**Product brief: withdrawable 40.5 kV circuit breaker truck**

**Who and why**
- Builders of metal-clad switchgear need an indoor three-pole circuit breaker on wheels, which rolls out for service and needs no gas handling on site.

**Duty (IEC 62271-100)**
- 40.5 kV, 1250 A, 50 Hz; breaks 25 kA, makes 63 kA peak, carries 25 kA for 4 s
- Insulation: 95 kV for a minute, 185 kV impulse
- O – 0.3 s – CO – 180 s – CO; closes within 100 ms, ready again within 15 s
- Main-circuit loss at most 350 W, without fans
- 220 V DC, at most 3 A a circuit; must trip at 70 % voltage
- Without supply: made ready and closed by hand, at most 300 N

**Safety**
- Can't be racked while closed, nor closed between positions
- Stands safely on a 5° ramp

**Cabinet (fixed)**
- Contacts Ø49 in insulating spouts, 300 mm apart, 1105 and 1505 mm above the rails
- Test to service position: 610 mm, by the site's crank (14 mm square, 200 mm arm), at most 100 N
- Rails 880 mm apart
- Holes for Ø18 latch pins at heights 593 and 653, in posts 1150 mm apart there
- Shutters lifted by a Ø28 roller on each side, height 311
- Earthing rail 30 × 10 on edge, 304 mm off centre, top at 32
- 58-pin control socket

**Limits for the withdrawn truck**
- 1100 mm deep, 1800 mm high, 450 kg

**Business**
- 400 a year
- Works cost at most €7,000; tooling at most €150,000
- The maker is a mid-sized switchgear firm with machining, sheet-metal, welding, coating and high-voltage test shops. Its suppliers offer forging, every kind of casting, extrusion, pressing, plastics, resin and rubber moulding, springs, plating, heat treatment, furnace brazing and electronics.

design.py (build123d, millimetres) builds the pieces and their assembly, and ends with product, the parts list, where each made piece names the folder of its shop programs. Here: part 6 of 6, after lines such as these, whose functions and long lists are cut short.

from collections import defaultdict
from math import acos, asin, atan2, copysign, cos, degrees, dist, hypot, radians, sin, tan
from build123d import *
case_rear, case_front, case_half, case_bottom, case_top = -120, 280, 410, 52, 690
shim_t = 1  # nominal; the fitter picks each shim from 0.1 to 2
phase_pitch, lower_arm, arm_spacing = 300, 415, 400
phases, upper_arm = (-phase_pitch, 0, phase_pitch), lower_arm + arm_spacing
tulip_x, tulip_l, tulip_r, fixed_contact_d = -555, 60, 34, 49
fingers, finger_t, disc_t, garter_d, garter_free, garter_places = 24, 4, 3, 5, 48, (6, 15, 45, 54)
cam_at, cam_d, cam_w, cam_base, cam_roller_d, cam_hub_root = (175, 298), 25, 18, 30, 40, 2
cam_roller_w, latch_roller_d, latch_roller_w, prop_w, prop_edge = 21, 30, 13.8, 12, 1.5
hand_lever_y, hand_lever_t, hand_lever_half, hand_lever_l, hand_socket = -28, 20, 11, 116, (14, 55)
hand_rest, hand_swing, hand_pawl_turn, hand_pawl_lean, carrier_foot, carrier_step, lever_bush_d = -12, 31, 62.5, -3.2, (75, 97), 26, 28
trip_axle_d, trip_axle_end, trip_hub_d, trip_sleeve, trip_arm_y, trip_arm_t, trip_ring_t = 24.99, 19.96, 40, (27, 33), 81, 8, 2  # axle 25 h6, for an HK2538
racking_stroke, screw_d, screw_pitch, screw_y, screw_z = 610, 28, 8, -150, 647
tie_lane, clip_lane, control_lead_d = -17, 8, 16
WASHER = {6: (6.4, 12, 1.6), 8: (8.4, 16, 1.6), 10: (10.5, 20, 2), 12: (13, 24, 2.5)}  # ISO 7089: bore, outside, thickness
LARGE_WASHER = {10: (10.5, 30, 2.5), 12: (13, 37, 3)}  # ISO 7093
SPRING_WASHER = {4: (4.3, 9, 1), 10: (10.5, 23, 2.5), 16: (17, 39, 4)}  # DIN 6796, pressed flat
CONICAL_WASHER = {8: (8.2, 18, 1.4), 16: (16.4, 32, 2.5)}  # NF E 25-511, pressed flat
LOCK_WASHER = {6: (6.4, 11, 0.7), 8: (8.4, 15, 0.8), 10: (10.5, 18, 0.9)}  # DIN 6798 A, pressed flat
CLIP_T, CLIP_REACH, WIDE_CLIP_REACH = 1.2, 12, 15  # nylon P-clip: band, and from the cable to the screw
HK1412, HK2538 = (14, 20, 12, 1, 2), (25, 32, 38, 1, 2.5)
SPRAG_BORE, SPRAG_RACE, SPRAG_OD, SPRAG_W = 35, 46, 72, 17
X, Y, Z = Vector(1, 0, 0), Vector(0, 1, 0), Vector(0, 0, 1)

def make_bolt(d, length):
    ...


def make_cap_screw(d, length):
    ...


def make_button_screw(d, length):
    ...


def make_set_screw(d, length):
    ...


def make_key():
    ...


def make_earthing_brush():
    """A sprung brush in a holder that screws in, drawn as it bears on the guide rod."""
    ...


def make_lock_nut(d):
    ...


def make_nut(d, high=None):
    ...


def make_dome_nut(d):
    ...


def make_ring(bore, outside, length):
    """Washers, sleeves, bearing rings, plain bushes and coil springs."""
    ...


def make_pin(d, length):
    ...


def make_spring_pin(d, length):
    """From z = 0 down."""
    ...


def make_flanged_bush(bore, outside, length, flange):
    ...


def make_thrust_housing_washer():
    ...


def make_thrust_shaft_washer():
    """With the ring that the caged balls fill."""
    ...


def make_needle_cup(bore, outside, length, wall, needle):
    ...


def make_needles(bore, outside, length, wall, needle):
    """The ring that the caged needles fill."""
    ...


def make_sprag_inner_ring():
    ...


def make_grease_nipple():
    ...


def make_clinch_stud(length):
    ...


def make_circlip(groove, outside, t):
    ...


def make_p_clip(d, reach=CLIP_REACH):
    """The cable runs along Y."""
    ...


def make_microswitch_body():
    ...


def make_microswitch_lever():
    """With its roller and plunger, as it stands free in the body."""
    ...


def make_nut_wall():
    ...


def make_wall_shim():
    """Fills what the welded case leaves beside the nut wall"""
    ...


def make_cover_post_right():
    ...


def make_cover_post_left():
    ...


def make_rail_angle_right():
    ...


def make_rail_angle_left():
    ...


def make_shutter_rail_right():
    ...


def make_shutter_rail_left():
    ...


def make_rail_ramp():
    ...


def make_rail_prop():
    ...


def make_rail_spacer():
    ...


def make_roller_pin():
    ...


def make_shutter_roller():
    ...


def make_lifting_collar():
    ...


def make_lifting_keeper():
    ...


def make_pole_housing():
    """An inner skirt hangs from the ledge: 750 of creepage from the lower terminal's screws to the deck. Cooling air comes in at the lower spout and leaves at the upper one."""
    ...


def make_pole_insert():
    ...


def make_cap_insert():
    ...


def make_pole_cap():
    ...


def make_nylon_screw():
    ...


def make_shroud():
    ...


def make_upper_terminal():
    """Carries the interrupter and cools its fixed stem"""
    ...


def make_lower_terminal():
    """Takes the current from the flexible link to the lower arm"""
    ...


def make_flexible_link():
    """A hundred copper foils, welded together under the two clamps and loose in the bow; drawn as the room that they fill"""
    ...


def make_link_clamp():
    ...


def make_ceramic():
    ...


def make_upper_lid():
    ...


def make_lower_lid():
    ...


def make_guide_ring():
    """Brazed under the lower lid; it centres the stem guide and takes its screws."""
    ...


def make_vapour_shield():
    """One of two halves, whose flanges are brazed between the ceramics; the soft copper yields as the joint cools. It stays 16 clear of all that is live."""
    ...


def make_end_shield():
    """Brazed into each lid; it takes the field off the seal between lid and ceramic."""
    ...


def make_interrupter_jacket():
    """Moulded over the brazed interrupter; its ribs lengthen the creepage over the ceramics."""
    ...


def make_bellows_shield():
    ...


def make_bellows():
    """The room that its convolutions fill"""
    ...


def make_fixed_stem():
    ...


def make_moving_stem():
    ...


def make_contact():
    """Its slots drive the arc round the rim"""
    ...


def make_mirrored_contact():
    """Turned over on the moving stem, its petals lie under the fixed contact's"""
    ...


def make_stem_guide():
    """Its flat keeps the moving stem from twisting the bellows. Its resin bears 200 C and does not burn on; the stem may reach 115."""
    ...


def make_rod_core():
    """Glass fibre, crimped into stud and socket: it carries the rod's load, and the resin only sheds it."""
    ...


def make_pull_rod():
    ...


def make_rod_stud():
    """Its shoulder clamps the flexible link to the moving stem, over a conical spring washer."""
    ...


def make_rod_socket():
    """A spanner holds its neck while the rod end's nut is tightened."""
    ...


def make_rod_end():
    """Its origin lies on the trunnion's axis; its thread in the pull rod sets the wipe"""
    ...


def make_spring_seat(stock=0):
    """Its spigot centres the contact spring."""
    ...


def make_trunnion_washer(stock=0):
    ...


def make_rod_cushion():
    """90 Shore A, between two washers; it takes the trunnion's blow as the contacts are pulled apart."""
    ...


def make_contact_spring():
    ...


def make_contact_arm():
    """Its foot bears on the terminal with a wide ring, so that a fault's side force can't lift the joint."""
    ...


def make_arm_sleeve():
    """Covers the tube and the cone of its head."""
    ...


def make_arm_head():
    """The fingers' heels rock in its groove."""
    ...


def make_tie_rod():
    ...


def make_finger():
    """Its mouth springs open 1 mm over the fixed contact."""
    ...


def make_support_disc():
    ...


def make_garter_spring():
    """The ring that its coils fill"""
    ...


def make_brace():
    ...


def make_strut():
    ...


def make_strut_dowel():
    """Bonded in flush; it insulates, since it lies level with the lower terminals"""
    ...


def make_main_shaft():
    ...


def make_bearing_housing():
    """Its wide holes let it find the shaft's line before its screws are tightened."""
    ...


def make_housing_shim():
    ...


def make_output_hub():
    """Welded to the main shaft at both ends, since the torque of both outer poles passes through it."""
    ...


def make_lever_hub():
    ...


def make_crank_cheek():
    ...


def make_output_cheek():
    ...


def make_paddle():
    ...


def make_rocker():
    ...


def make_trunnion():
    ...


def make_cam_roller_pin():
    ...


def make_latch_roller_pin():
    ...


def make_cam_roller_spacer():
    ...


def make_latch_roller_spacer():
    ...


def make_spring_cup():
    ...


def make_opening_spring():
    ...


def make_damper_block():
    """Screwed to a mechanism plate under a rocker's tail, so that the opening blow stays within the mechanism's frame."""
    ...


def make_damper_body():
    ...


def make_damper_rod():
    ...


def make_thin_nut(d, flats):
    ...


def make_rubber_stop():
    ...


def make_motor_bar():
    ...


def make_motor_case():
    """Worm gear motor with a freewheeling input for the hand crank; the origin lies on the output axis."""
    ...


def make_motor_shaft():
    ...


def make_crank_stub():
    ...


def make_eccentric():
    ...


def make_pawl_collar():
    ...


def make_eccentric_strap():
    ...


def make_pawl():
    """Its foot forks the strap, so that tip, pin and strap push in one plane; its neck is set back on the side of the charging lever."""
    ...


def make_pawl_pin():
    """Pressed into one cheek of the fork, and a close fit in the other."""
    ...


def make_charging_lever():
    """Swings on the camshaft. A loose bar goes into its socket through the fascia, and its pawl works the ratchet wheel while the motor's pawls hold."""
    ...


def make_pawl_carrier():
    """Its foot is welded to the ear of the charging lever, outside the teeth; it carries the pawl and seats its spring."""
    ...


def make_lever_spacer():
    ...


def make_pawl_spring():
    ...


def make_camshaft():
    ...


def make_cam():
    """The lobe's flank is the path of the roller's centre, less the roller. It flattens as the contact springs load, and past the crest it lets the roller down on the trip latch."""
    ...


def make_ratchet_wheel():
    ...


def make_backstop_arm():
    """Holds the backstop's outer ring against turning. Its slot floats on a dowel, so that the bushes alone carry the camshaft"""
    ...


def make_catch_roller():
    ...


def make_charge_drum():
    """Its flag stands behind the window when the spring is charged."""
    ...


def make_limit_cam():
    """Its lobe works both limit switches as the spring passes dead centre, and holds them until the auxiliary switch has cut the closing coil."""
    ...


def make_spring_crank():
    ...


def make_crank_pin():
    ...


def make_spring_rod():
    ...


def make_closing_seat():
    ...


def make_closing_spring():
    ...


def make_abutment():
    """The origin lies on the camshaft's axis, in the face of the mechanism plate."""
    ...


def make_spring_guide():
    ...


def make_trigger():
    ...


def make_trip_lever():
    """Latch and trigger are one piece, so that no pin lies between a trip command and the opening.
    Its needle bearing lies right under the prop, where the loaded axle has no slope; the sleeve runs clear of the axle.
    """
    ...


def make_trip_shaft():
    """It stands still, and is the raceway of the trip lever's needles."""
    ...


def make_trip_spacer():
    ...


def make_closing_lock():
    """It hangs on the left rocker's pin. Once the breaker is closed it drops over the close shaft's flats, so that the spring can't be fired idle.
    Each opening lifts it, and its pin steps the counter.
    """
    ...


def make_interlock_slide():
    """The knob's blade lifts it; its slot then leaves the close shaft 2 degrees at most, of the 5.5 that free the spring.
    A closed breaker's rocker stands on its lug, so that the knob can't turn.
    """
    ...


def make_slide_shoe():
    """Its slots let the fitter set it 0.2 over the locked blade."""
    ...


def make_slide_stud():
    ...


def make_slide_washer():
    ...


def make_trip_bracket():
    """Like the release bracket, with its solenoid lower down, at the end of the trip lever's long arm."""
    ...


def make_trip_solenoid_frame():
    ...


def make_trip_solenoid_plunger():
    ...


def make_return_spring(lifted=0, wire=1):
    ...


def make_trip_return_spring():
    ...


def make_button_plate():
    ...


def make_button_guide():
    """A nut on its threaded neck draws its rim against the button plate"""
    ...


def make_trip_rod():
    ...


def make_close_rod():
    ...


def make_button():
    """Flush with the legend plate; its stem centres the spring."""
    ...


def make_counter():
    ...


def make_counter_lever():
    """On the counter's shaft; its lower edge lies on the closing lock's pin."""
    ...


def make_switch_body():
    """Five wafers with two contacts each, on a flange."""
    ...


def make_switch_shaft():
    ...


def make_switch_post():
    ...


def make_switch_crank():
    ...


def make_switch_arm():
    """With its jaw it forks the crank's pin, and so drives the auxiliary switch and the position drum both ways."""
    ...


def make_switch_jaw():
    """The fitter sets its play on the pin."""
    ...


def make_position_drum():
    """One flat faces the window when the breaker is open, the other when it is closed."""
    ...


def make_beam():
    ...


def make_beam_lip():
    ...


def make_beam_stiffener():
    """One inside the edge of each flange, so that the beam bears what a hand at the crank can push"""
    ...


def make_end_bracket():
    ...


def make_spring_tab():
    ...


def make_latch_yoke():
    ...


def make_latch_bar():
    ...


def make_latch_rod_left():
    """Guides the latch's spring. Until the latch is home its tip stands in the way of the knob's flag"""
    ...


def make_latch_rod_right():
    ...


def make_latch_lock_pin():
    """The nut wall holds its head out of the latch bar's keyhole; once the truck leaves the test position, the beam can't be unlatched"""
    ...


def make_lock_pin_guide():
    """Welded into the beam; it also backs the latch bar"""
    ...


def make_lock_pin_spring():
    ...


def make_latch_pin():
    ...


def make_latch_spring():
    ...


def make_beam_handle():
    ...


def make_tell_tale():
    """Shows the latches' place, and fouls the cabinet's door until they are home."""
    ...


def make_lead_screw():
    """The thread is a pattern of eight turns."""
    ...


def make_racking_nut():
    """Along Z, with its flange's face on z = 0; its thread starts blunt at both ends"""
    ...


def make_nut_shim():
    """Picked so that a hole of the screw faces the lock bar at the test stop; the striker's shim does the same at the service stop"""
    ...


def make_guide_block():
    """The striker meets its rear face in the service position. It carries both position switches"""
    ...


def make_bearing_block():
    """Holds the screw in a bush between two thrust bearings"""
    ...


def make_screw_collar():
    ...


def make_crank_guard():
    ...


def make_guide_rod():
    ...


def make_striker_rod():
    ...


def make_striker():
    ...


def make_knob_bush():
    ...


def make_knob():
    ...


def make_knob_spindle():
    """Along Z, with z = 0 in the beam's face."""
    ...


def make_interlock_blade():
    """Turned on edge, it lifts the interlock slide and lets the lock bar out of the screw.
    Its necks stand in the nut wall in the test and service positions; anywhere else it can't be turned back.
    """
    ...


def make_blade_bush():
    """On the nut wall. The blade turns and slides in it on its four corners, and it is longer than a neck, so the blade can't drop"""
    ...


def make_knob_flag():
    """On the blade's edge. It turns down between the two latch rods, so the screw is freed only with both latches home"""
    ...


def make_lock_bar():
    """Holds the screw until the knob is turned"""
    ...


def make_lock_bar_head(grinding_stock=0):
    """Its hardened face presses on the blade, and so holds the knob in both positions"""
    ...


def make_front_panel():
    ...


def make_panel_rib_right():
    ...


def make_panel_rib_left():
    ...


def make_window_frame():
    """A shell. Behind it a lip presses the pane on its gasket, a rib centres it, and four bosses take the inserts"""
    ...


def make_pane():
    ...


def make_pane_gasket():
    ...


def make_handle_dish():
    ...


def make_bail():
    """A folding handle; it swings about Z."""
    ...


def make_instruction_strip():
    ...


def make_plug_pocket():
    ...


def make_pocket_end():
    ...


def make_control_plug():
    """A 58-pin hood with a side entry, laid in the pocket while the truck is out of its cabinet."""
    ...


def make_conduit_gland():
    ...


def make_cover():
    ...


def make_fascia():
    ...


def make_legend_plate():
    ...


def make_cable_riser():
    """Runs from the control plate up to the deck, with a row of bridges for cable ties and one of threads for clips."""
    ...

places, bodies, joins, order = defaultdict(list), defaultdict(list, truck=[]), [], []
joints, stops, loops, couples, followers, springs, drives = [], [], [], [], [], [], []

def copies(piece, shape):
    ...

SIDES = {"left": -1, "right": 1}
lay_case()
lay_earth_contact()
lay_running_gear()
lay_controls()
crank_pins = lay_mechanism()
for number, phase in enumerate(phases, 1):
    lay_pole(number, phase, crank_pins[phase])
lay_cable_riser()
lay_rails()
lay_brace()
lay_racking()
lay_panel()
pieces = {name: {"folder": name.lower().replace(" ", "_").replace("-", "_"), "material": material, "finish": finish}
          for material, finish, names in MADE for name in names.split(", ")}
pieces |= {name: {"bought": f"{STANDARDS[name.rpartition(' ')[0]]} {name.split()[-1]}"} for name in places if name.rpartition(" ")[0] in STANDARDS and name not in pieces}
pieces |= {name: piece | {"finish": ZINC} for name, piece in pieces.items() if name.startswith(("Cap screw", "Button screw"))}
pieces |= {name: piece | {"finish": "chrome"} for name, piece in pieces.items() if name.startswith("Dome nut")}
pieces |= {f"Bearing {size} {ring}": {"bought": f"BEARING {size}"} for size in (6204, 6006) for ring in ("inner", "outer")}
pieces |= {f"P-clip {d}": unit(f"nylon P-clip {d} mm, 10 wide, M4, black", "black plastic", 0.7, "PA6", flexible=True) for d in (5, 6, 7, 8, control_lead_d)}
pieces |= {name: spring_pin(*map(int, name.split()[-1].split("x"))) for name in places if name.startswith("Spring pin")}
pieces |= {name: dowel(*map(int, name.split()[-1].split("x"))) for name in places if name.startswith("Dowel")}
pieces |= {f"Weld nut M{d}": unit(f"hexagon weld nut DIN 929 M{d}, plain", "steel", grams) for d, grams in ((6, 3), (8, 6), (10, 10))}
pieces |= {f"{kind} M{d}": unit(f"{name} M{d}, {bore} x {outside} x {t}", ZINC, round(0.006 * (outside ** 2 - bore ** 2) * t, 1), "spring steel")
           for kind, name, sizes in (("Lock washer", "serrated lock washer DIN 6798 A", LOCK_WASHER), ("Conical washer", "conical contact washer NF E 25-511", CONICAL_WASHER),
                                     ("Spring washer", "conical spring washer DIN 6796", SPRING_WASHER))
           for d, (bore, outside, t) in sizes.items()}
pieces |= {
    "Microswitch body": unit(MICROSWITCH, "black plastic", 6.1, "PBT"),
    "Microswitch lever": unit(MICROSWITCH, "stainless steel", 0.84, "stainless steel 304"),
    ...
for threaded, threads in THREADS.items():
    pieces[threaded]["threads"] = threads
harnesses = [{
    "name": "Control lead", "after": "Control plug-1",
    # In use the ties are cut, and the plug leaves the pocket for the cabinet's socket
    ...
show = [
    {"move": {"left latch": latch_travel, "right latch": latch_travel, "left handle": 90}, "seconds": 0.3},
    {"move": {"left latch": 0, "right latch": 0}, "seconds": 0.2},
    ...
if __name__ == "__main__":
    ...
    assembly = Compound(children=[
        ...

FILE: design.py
        *copies("Spring pin 5x30", make_spring_pin(5, 30)),  # Spring pin 5x30
        *copies("Trigger", make_trigger()),  # Trigger
        *copies("Camshaft", make_camshaft()),  # Camshaft
        *copies("Ratchet wheel", make_ratchet_wheel()),  # Ratchet wheel
        *copies("Spring pin 8x40", make_spring_pin(8, 40)),  # Spring pin 8x40
        *copies("Cam", make_cam()),  # Cam
        *copies("Charge drum", make_charge_drum()),  # Charge drum
        *copies("Catch roller", make_catch_roller()),  # Catch roller
        *copies("Catch nut", make_nut(10)),  # Catch nut
        *copies("Backstop arm", make_backstop_arm()),  # Backstop arm
        *copies("Backstop inner", make_sprag_inner_ring()),  # Backstop inner
        *copies("Backstop outer", make_ring(SPRAG_RACE + 0.2, SPRAG_OD, SPRAG_W)),  # Backstop outer
        *copies("Charging lever", make_charging_lever()),  # Charging lever
        *copies("Pawl carrier", make_pawl_carrier()),  # Pawl carrier
        *copies("Lever bush", make_flanged_bush(cam_d, lever_bush_d, hand_lever_t + 1.5, 35)),  # Lever bush
        *copies("Lever spacer", make_lever_spacer()),  # Lever spacer
        *copies("Main shaft", make_main_shaft()),  # Main shaft
        *copies("Lever hub", make_lever_hub()),  # Lever hub
        *copies("Output hub", make_output_hub()),  # Output hub
        *copies("Key", make_key()),  # Key
        *copies("Set screw M8x10", make_set_screw(8, 10)),  # Set screw M8x10
        *copies("Output cheek", make_output_cheek()),  # Output cheek
        *copies("Cam roller spacer", make_cam_roller_spacer()),  # Cam roller spacer
        *copies("Cam roller", make_ring(17, cam_roller_d, cam_roller_w)),  # Cam roller
        *copies("Cam roller pin", make_cam_roller_pin()),  # Cam roller pin
        *copies("E-clip 12", make_circlip(12, 23, 1.3)),  # E-clip 12
        *copies("Latch roller spacer", make_latch_roller_spacer()),  # Latch roller spacer
        *copies("Latch roller", make_ring(14, latch_roller_d, latch_roller_w)),  # Latch roller
        *copies("Latch roller pin", make_latch_roller_pin()),  # Latch roller pin
        *copies("Trunnion", make_trunnion()),  # Trunnion
        *copies("Motor case", make_motor_case()),  # Motor case
        *copies("Motor shaft", make_motor_shaft()),  # Motor shaft
        *copies("Motor crank stub", make_crank_stub()),  # Motor crank stub
        *copies("Motor bar", make_motor_bar()),  # Motor bar
        *copies("Cap screw M6x20", make_cap_screw(6, 20)),  # Cap screw M6x20
        *copies("Pawl collar", make_pawl_collar()),  # Pawl collar
        *copies("Eccentric strap", make_eccentric_strap()),  # Eccentric strap
        *copies("Pawl", make_pawl()),  # Pawl
        *copies("Pawl pin", make_pawl_pin()),  # Pawl pin
        *copies("Spring pin 4x10", make_spring_pin(4, 10)),  # Spring pin 4x10
        *copies("Eccentric", make_eccentric()),  # Eccentric
        *copies("Spring pin 5x40", make_spring_pin(5, 40)),  # Spring pin 5x40
        *copies("Trip shaft", make_trip_shaft()),  # Trip shaft
        *copies("Trip lever", make_trip_lever()),  # Trip lever
        *copies("Trip bearing cup", make_needle_cup(*HK2538)),  # Trip bearing cup
        *copies("Trip bearing needles", make_needles(*HK2538)),  # Trip bearing needles
        *copies("Trip thrust ring", make_ring(25.1, 36, trip_ring_t)),  # Trip thrust ring
        *copies("Trip spacer", make_trip_spacer()),  # Trip spacer
        *copies("Trip bracket", make_trip_bracket()),  # Trip bracket
        *copies("Trip solenoid frame", make_trip_solenoid_frame()),  # Trip solenoid frame
        *copies("Trip solenoid plunger", make_trip_solenoid_plunger()),  # Trip solenoid plunger
        *copies("Cap screw M10x25", make_cap_screw(10, 25)),  # Cap screw M10x25
        *copies("Cap screw M8x25", make_cap_screw(8, 25)),  # Cap screw M8x25
        *copies("Slide washer", make_slide_washer()),  # Slide washer
        *copies("Closing lock", make_closing_lock()),  # Closing lock
        *copies("Slide stud", make_slide_stud()),  # Slide stud
        *copies("Abutment", make_abutment()),  # Abutment
        *copies("Spring guide", make_spring_guide()),  # Spring guide
        *copies("Closing spring", make_closing_spring()),  # Closing spring
        *copies("Closing seat", make_closing_seat()),  # Closing seat
        *copies("Spring rod", make_spring_rod()),  # Spring rod
        *copies("Bush 18", make_ring(18, 20, 10)),  # Bush 18
        *copies("Bush 12", make_ring(12.05, 14, 10)),  # Bush 12
        *copies("Dowel 12x40", make_pin(12, 40)),  # Dowel 12x40
        *copies("Spring crank", make_spring_crank()),  # Spring crank
        *copies("Crank pin", make_crank_pin()),  # Crank pin
        *copies("Rocker", make_rocker()),  # Rocker
        *copies("Dowel 8x22", make_pin(8, 22)),  # Dowel 8x22
        *copies("Damper block", make_damper_block()),  # Damper block
        *copies("Damper body", make_damper_body()),  # Damper body
        *copies("Damper rod", make_damper_rod()),  # Damper rod
        *copies("Thin nut M20", make_thin_nut(20, 24)),  # Thin nut M20
        *copies("Rubber stop", make_rubber_stop()),  # Rubber stop
        *copies("Cap screw M10x50", make_cap_screw(10, 50)),  # Cap screw M10x50
        *copies("Crank cheek", make_crank_cheek()),  # Crank cheek
        *copies("Paddle", make_paddle()),  # Paddle
        *copies("Spring cup", make_spring_cup()),  # Spring cup
        *copies("Cap screw M8x20", make_cap_screw(8, 20)),  # Cap screw M8x20
        *copies("Opening spring", make_opening_spring()),  # Opening spring
        *copies("Bearing housing", make_bearing_housing()),  # Bearing housing
        *copies("Housing shim", make_housing_shim()),  # Housing shim
        *copies("Washer M6", make_ring(*WASHER[6])),  # Washer M6
        *copies("Bearing 6006 inner", make_ring(30, 38, 13)),  # Bearing 6006 inner
        *copies("Bearing 6006 outer", make_ring(38.2, 55, 13)),  # Bearing 6006 outer
        *copies("Circlip 25", make_circlip(23.9, 31, 1.2)),  # Circlip 25
        *copies("Interlock slide", make_interlock_slide()),  # Interlock slide
        *copies("Slide shoe", make_slide_shoe()),  # Slide shoe
        *copies("Spring pin 8x22", make_spring_pin(8, 22)),  # Spring pin 8x22
        *copies("Microswitch body", make_microswitch_body()),  # Microswitch body
        *copies("Microswitch lever", make_microswitch_lever()),  # Microswitch lever
        *copies("Cap screw M3x16", make_cap_screw(3, 16)),  # Cap screw M3x16
        *copies("Limit cam", make_limit_cam()),  # Limit cam
        *copies("Cap screw M3x25", make_cap_screw(3, 25)),  # Cap screw M3x25
        *copies("P-clip 7", make_p_clip(7)),  # P-clip 7
        *copies("Switch arm", make_switch_arm()),  # Switch arm
        *copies("Switch jaw", make_switch_jaw()),  # Switch jaw
        *copies("Cap screw M5x8", make_cap_screw(5, 8)),  # Cap screw M5x8
        *copies("Switch post", make_switch_post()),  # Switch post
        *copies("Switch crank", make_switch_crank()),  # Switch crank

        *copies("Auxiliary switch body", make_switch_body()),  # Auxiliary switch body
        *copies("Auxiliary switch shaft", make_switch_shaft()),  # Auxiliary switch shaft
        *copies("Spring pin 3x16", make_spring_pin(3, 16)),  # Spring pin 3x16
        *copies("Position drum", make_position_drum()),  # Position drum
        *copies("Cap screw M5x60", make_cap_screw(5, 60)),  # Cap screw M5x60
        *copies("Spring pin 3x30", make_spring_pin(3, 30)),  # Spring pin 3x30
        *copies("Close return spring", make_return_spring()),  # Close return spring
        *copies("Trip return spring", make_trip_return_spring()),  # Trip return spring
        *copies("Pawl spring", make_pawl_spring()),  # Pawl spring
        *copies("Button plate", make_button_plate()),  # Button plate
        *copies("Counter", make_counter()),  # Counter
        *copies("Counter lever", make_counter_lever()),  # Counter lever
        *copies("Spring pin 4x26", make_spring_pin(4, 26)),  # Spring pin 4x26
        *copies("Button guide", make_button_guide()),  # Button guide
        *copies("Thin nut M30", make_thin_nut(30, 36)),  # Thin nut M30
        *copies("Close rod", make_close_rod()),  # Close rod
        *copies("E-clip 6", make_circlip(6, 12, 0.7)),  # E-clip 6
        *copies("Button spring", make_return_spring()),  # Button spring
        *copies("Button", make_button()),  # Button
        *copies("Trip rod", make_trip_rod()),  # Trip rod
        *copies("Cap screw M5x12", make_cap_screw(5, 12)),  # Cap screw M5x12
        *copies("Lock washer M10", make_ring(*LOCK_WASHER[10])),  # Lock washer M10
        *copies("Lock washer M8", make_ring(*LOCK_WASHER[8])),  # Lock washer M8
        *copies("Bolt M8x14", make_bolt(8, 14)),  # Bolt M8x14
        *copies("Pole insert", make_pole_insert()),  # Pole insert
        *copies("Cap insert", make_cap_insert()),  # Cap insert
        *copies("Pole housing", make_pole_housing()),  # Pole housing
        *copies("Guide ring", make_guide_ring()),  # Guide ring
        *copies("Lower lid", make_lower_lid()),  # Lower lid
        *copies("End shield", make_end_shield()),  # End shield
        *copies("Bellows", make_bellows()),  # Bellows
        *copies("Bellows shield", make_bellows_shield()),  # Bellows shield
        *copies("Moving stem", make_moving_stem()),  # Moving stem
        *copies("Contact", make_contact()),  # Contact
        *copies("Mirrored contact", make_mirrored_contact()),  # Mirrored contact
        *copies("Ceramic", make_ceramic()),  # Ceramic
        *copies("Vapour shield", make_vapour_shield()),  # Vapour shield
        *copies("Fixed stem", make_fixed_stem()),  # Fixed stem
        *copies("Upper lid", make_upper_lid()),  # Upper lid
        *copies("Interrupter jacket", make_interrupter_jacket()),  # Interrupter jacket
        *copies("Stem guide", make_stem_guide()),  # Stem guide
        *copies("Spring washer M4", make_ring(*SPRING_WASHER[4])),  # Spring washer M4
        *copies("Upper terminal", make_upper_terminal()),  # Upper terminal
        *copies("Conical washer M16", make_ring(*CONICAL_WASHER[16])),  # Conical washer M16
        *copies("Bolt M16x55", make_bolt(16, 55)),  # Bolt M16x55
        *copies("Lower terminal", make_lower_terminal()),  # Lower terminal
        *copies("Flexible link", make_flexible_link()),  # Flexible link
        *copies("Link clamp", make_link_clamp()),  # Link clamp
        *copies("Conical washer M8", make_ring(*CONICAL_WASHER[8])),  # Conical washer M8
        *copies("Cap screw M8x40", make_cap_screw(8, 40)),  # Cap screw M8x40
        *copies("Washer M8", make_ring(*WASHER[8])),  # Washer M8
        *copies("Spring washer M16", make_ring(*SPRING_WASHER[16])),  # Spring washer M16
        *copies("Cap screw M8x45", make_cap_screw(8, 45)),  # Cap screw M8x45
        *copies("Pull rod", make_pull_rod()),  # Pull rod
        *copies("Rod core", make_rod_core()),  # Rod core
        *copies("Rod stud", make_rod_stud()),  # Rod stud
        *copies("Rod socket", make_rod_socket()),  # Rod socket
        *copies("Thin nut M16", make_nut(16, 8)),  # Thin nut M16
        *copies("Rod end", make_rod_end()),  # Rod end
        *copies("Spring seat", make_spring_seat()),  # Spring seat
        *copies("Trunnion washer", make_trunnion_washer()),  # Trunnion washer
        *copies("Rod cushion", make_rod_cushion()),  # Rod cushion
        *copies("Contact spring", make_contact_spring()),  # Contact spring
        *copies("Washer M12", make_ring(*WASHER[12])),  # Washer M12
        *copies("Bolt M12x35", make_bolt(12, 35)),  # Bolt M12x35
        *copies("Cap screw M12x35", make_cap_screw(12, 35)),  # Cap screw M12x35
        *copies("Lock nut M16", make_lock_nut(16)),  # Lock nut M16
        *copies("Pole cap", make_pole_cap()),  # Pole cap
        *copies("Nylon screw", make_nylon_screw()),  # Nylon screw
        *copies("Shroud", make_shroud()),  # Shroud
        *copies("Tie rod", make_tie_rod()),  # Tie rod
        *copies("Contact arm", make_contact_arm()),  # Contact arm
        *copies("Arm head", make_arm_head()),  # Arm head
        *copies("Arm sleeve", make_arm_sleeve()),  # Arm sleeve
        *copies("Nut M16", make_nut(16)),  # Nut M16
        *copies("Support disc", make_support_disc()),  # Support disc
        *copies("Finger", make_finger()),  # Finger
        *copies("Garter spring", make_garter_spring()),  # Garter spring
        *copies("Cable riser", make_cable_riser()),  # Cable riser
        *copies("Cap screw M6x12", make_cap_screw(6, 12)),  # Cap screw M6x12
        *copies("Cap screw M6x10", make_cap_screw(6, 10)),  # Cap screw M6x10
        *copies("P-clip 16", make_p_clip(control_lead_d, WIDE_CLIP_REACH)),  # P-clip 16
        *copies("Cover post left", make_cover_post_left()),  # Cover post left
        *copies("Nut M10", make_nut(10)),  # Nut M10
        *copies("Rail prop", make_rail_prop()),  # Rail prop
        *copies("Bolt M8x20", make_bolt(8, 20)),  # Bolt M8x20
        *copies("Rail angle left", make_rail_angle_left()),  # Rail angle left
        *copies("Shutter rail left", make_shutter_rail_left()),  # Shutter rail left
        *copies("Rail ramp", make_rail_ramp()),  # Rail ramp
        *copies("Shutter roller", make_shutter_roller()),  # Shutter roller
        *copies("Roller pin", make_roller_pin()),  # Roller pin
        *copies("Lock nut M10", make_lock_nut(10)),  # Lock nut M10
        *copies("Rail spacer", make_rail_spacer()),  # Rail spacer
        *copies("Bolt M10x110", make_bolt(10, 110)),  # Bolt M10x110
        *copies("Lifting collar", make_lifting_collar()),  # Lifting collar
        *copies("Lifting keeper", make_lifting_keeper()),  # Lifting keeper
        *copies("Bolt M12x45", make_bolt(12, 45)),  # Bolt M12x45
        *copies("Lock nut M12", make_lock_nut(12)),  # Lock nut M12
        *copies("Cover post right", make_cover_post_right()),  # Cover post right
        *copies("Rail angle right", make_rail_angle_right()),  # Rail angle right
        *copies("Shutter rail right", make_shutter_rail_right()),  # Shutter rail right
        *copies("Brace", make_brace()),  # Brace
        *copies("Strut", make_strut()),  # Strut
        *copies("Strut dowel", make_strut_dowel()),  # Strut dowel
        *copies("Large washer M10", make_ring(*LARGE_WASHER[10])),  # Large washer M10
        *copies("Large washer M12", make_ring(*LARGE_WASHER[12])),  # Large washer M12
        *copies("Cap screw M12x50", make_cap_screw(12, 50)),  # Cap screw M12x50
        *copies("Panel rib left", make_panel_rib_left()),  # Panel rib left
        *copies("Bolt M10x40", make_bolt(10, 40)),  # Bolt M10x40
        *copies("Panel rib right", make_panel_rib_right()),  # Panel rib right
        *copies("Nut wall", make_nut_wall()),  # Nut wall
        *copies("Wall shim", make_wall_shim()),  # Wall shim
        *copies("Nut shim", make_nut_shim()),  # Nut shim
        *copies("Blade bush", make_blade_bush()),  # Blade bush
        *copies("Racking nut", make_racking_nut()),  # Racking nut
        *copies("Grease nipple", make_grease_nipple()),  # Grease nipple
        *copies("Guide block", make_guide_block()),  # Guide block
        *copies("Guide bush", make_ring(20, 23, 25)),  # Guide bush
        *copies("Earthing brush", make_earthing_brush()),  # Earthing brush
        *copies("Beam", make_beam()),  # Beam
        *copies("Spring tab", make_spring_tab()),  # Spring tab
        *copies("Beam lip", make_beam_lip()),  # Beam lip
        *copies("Beam stiffener", make_beam_stiffener()),  # Beam stiffener
        *copies("Lock pin guide", make_lock_pin_guide()),  # Lock pin guide
        *copies("Latch yoke", make_latch_yoke()),  # Latch yoke
        *copies("Latch bar", make_latch_bar()),  # Latch bar
        *copies("Latch rod left", make_latch_rod_left()),  # Latch rod left
        *copies("Latch rod right", make_latch_rod_right()),  # Latch rod right
        *copies("Latch pin", make_latch_pin()),  # Latch pin
        *copies("Latch spring", make_latch_spring()),  # Latch spring
        *copies("End bracket", make_end_bracket()),  # End bracket
        *copies("Cap screw M8x16", make_cap_screw(8, 16)),  # Cap screw M8x16
        *copies("Latch lock pin", make_latch_lock_pin()),  # Latch lock pin
        *copies("Lock pin spring", make_lock_pin_spring()),  # Lock pin spring
        *copies("Beam handle", make_beam_handle()),  # Beam handle
        *copies("Tell-tale", make_tell_tale()),  # Tell-tale
        *copies("Bearing block", make_bearing_block()),  # Bearing block
        *copies("Bush 20", make_ring(20, 23, 10)),  # Bush 20
        *copies("Thrust bearing seat", make_thrust_housing_washer()),  # Thrust bearing seat
        *copies("Thrust bearing washer", make_thrust_shaft_washer()),  # Thrust bearing washer
        *copies("Lead screw", make_lead_screw()),  # Lead screw
        *copies("Screw collar", make_screw_collar()),  # Screw collar
        *copies("Spring pin 6x30", make_spring_pin(6, 30)),  # Spring pin 6x30
        *copies("Guide rod", make_guide_rod()),  # Guide rod
        *copies("Striker rod", make_striker_rod()),  # Striker rod
        *copies("Button screw M8x16", make_button_screw(8, 16)),  # Button screw M8x16
        *copies("Crank guard", make_crank_guard()),  # Crank guard
        *copies("Cap screw M6x25", make_cap_screw(6, 25)),  # Cap screw M6x25
        *copies("Knob spindle", make_knob_spindle()),  # Knob spindle
        *copies("Interlock blade", make_interlock_blade()),  # Interlock blade
        *copies("Knob flag", make_knob_flag()),  # Knob flag
        *copies("Spring pin 4x14", make_spring_pin(4, 14)),  # Spring pin 4x14
        *copies("Knob bush", make_knob_bush()),  # Knob bush
        *copies("Lock bar", make_lock_bar()),  # Lock bar
        *copies("Lock bar head", make_lock_bar_head()),  # Lock bar head
        *copies("Knob", make_knob()),  # Knob
        *copies("Spring pin 4x20", make_spring_pin(4, 20)),  # Spring pin 4x20
        *copies("Striker", make_striker()),  # Striker
        *copies("Striker shim", make_ring(12, 18, shim_t)),  # Striker shim
        *copies("Front panel", make_front_panel()),  # Front panel
        *copies("Plug pocket", make_plug_pocket()),  # Plug pocket
        *copies("Pocket end", make_pocket_end()),  # Pocket end
        *copies("Stud M6x10", make_clinch_stud(10)),  # Stud M6x10
        *copies("Conduit gland", make_conduit_gland()),  # Conduit gland
        *copies("Instruction strip", make_instruction_strip()),  # Instruction strip
        *copies("Pane gasket", make_pane_gasket()),  # Pane gasket
        *copies("Pane", make_pane()),  # Pane
        *copies("Window frame", make_window_frame()),  # Window frame
        *copies("Insert M4x6", make_ring(4, 5, -6)),  # Insert M4x6
        *copies("Handle dish", make_handle_dish()),  # Handle dish
        *copies("Bail", make_bail()),  # Bail
        *copies("Spring pin 3x24", make_spring_pin(3, 24)),  # Spring pin 3x24
        *copies("Dome nut M4", make_dome_nut(4)),  # Dome nut M4
        *copies("Dome nut M8", make_dome_nut(8)),  # Dome nut M8
        *copies("Dome nut M6", make_dome_nut(6)),  # Dome nut M6
        *copies("Control plug", make_control_plug()),  # Control plug
        *copies("Cover", make_cover()),  # Cover
        *copies("Fascia", make_fascia()),  # Fascia
        *copies("Legend plate", make_legend_plate()),  # Legend plate
        *copies("Button screw M6x12", make_button_screw(6, 12)),  # Button screw M6x12
    ])

    product = {
        "name": "Withdrawable vacuum circuit breaker truck, 40.5 kV 1250 A",
        "yearly": 400,
        "pieces": pieces,
        "bodies": bodies,
        "joins": joins,
        "joints": joints,
        "stops": stops,
        "loops": loops,
        "couples": couples,
        "followers": followers,
        "springs": springs,
        "rolls": {"along": X, "wheels": [[f"{side} {end} wheel", f"Wheel-{2 * k + n + 1}"] for k, side in enumerate(SIDES) for n, end in enumerate(("rear", "front"))]},
        "drives": drives,
        "fills": [{"in": f"Ceramic-{2 * k + 1}", "of": "vacuum", "litres": 1.6} for k in range(len(phases))],  # each vessel is two ceramics, their lids and the bellows
        "harnesses": harnesses,
        "order": order,
        "show": show,
        "spec": {"grams": 350000, "volts": 40500, "amps": 1250, "hz": 50, "ka": 25, "bil_kv": 185, "watts_lost": 280, "cooling": "AN",
                 "mates": [[f"Finger-{fingers * (2 * k + n) + 1}", f"tulip {fixed_contact_d}", (tulip_x - tulip_l, y, case_top + z), -X]
                           for k, y in enumerate(phases) for n, z in enumerate((lower_arm, upper_arm))],
                 "swap": {"pull": X, "grip": "Beam handle-1", "release": "left latch", "live": False, "tools": True},  # both latches are drawn at once
                 "work": [{"drive": "crank", "by": "arm", "out": "racking", "travel": racking_stroke, "newtons": 1500, "rated": 25000}]},
    }
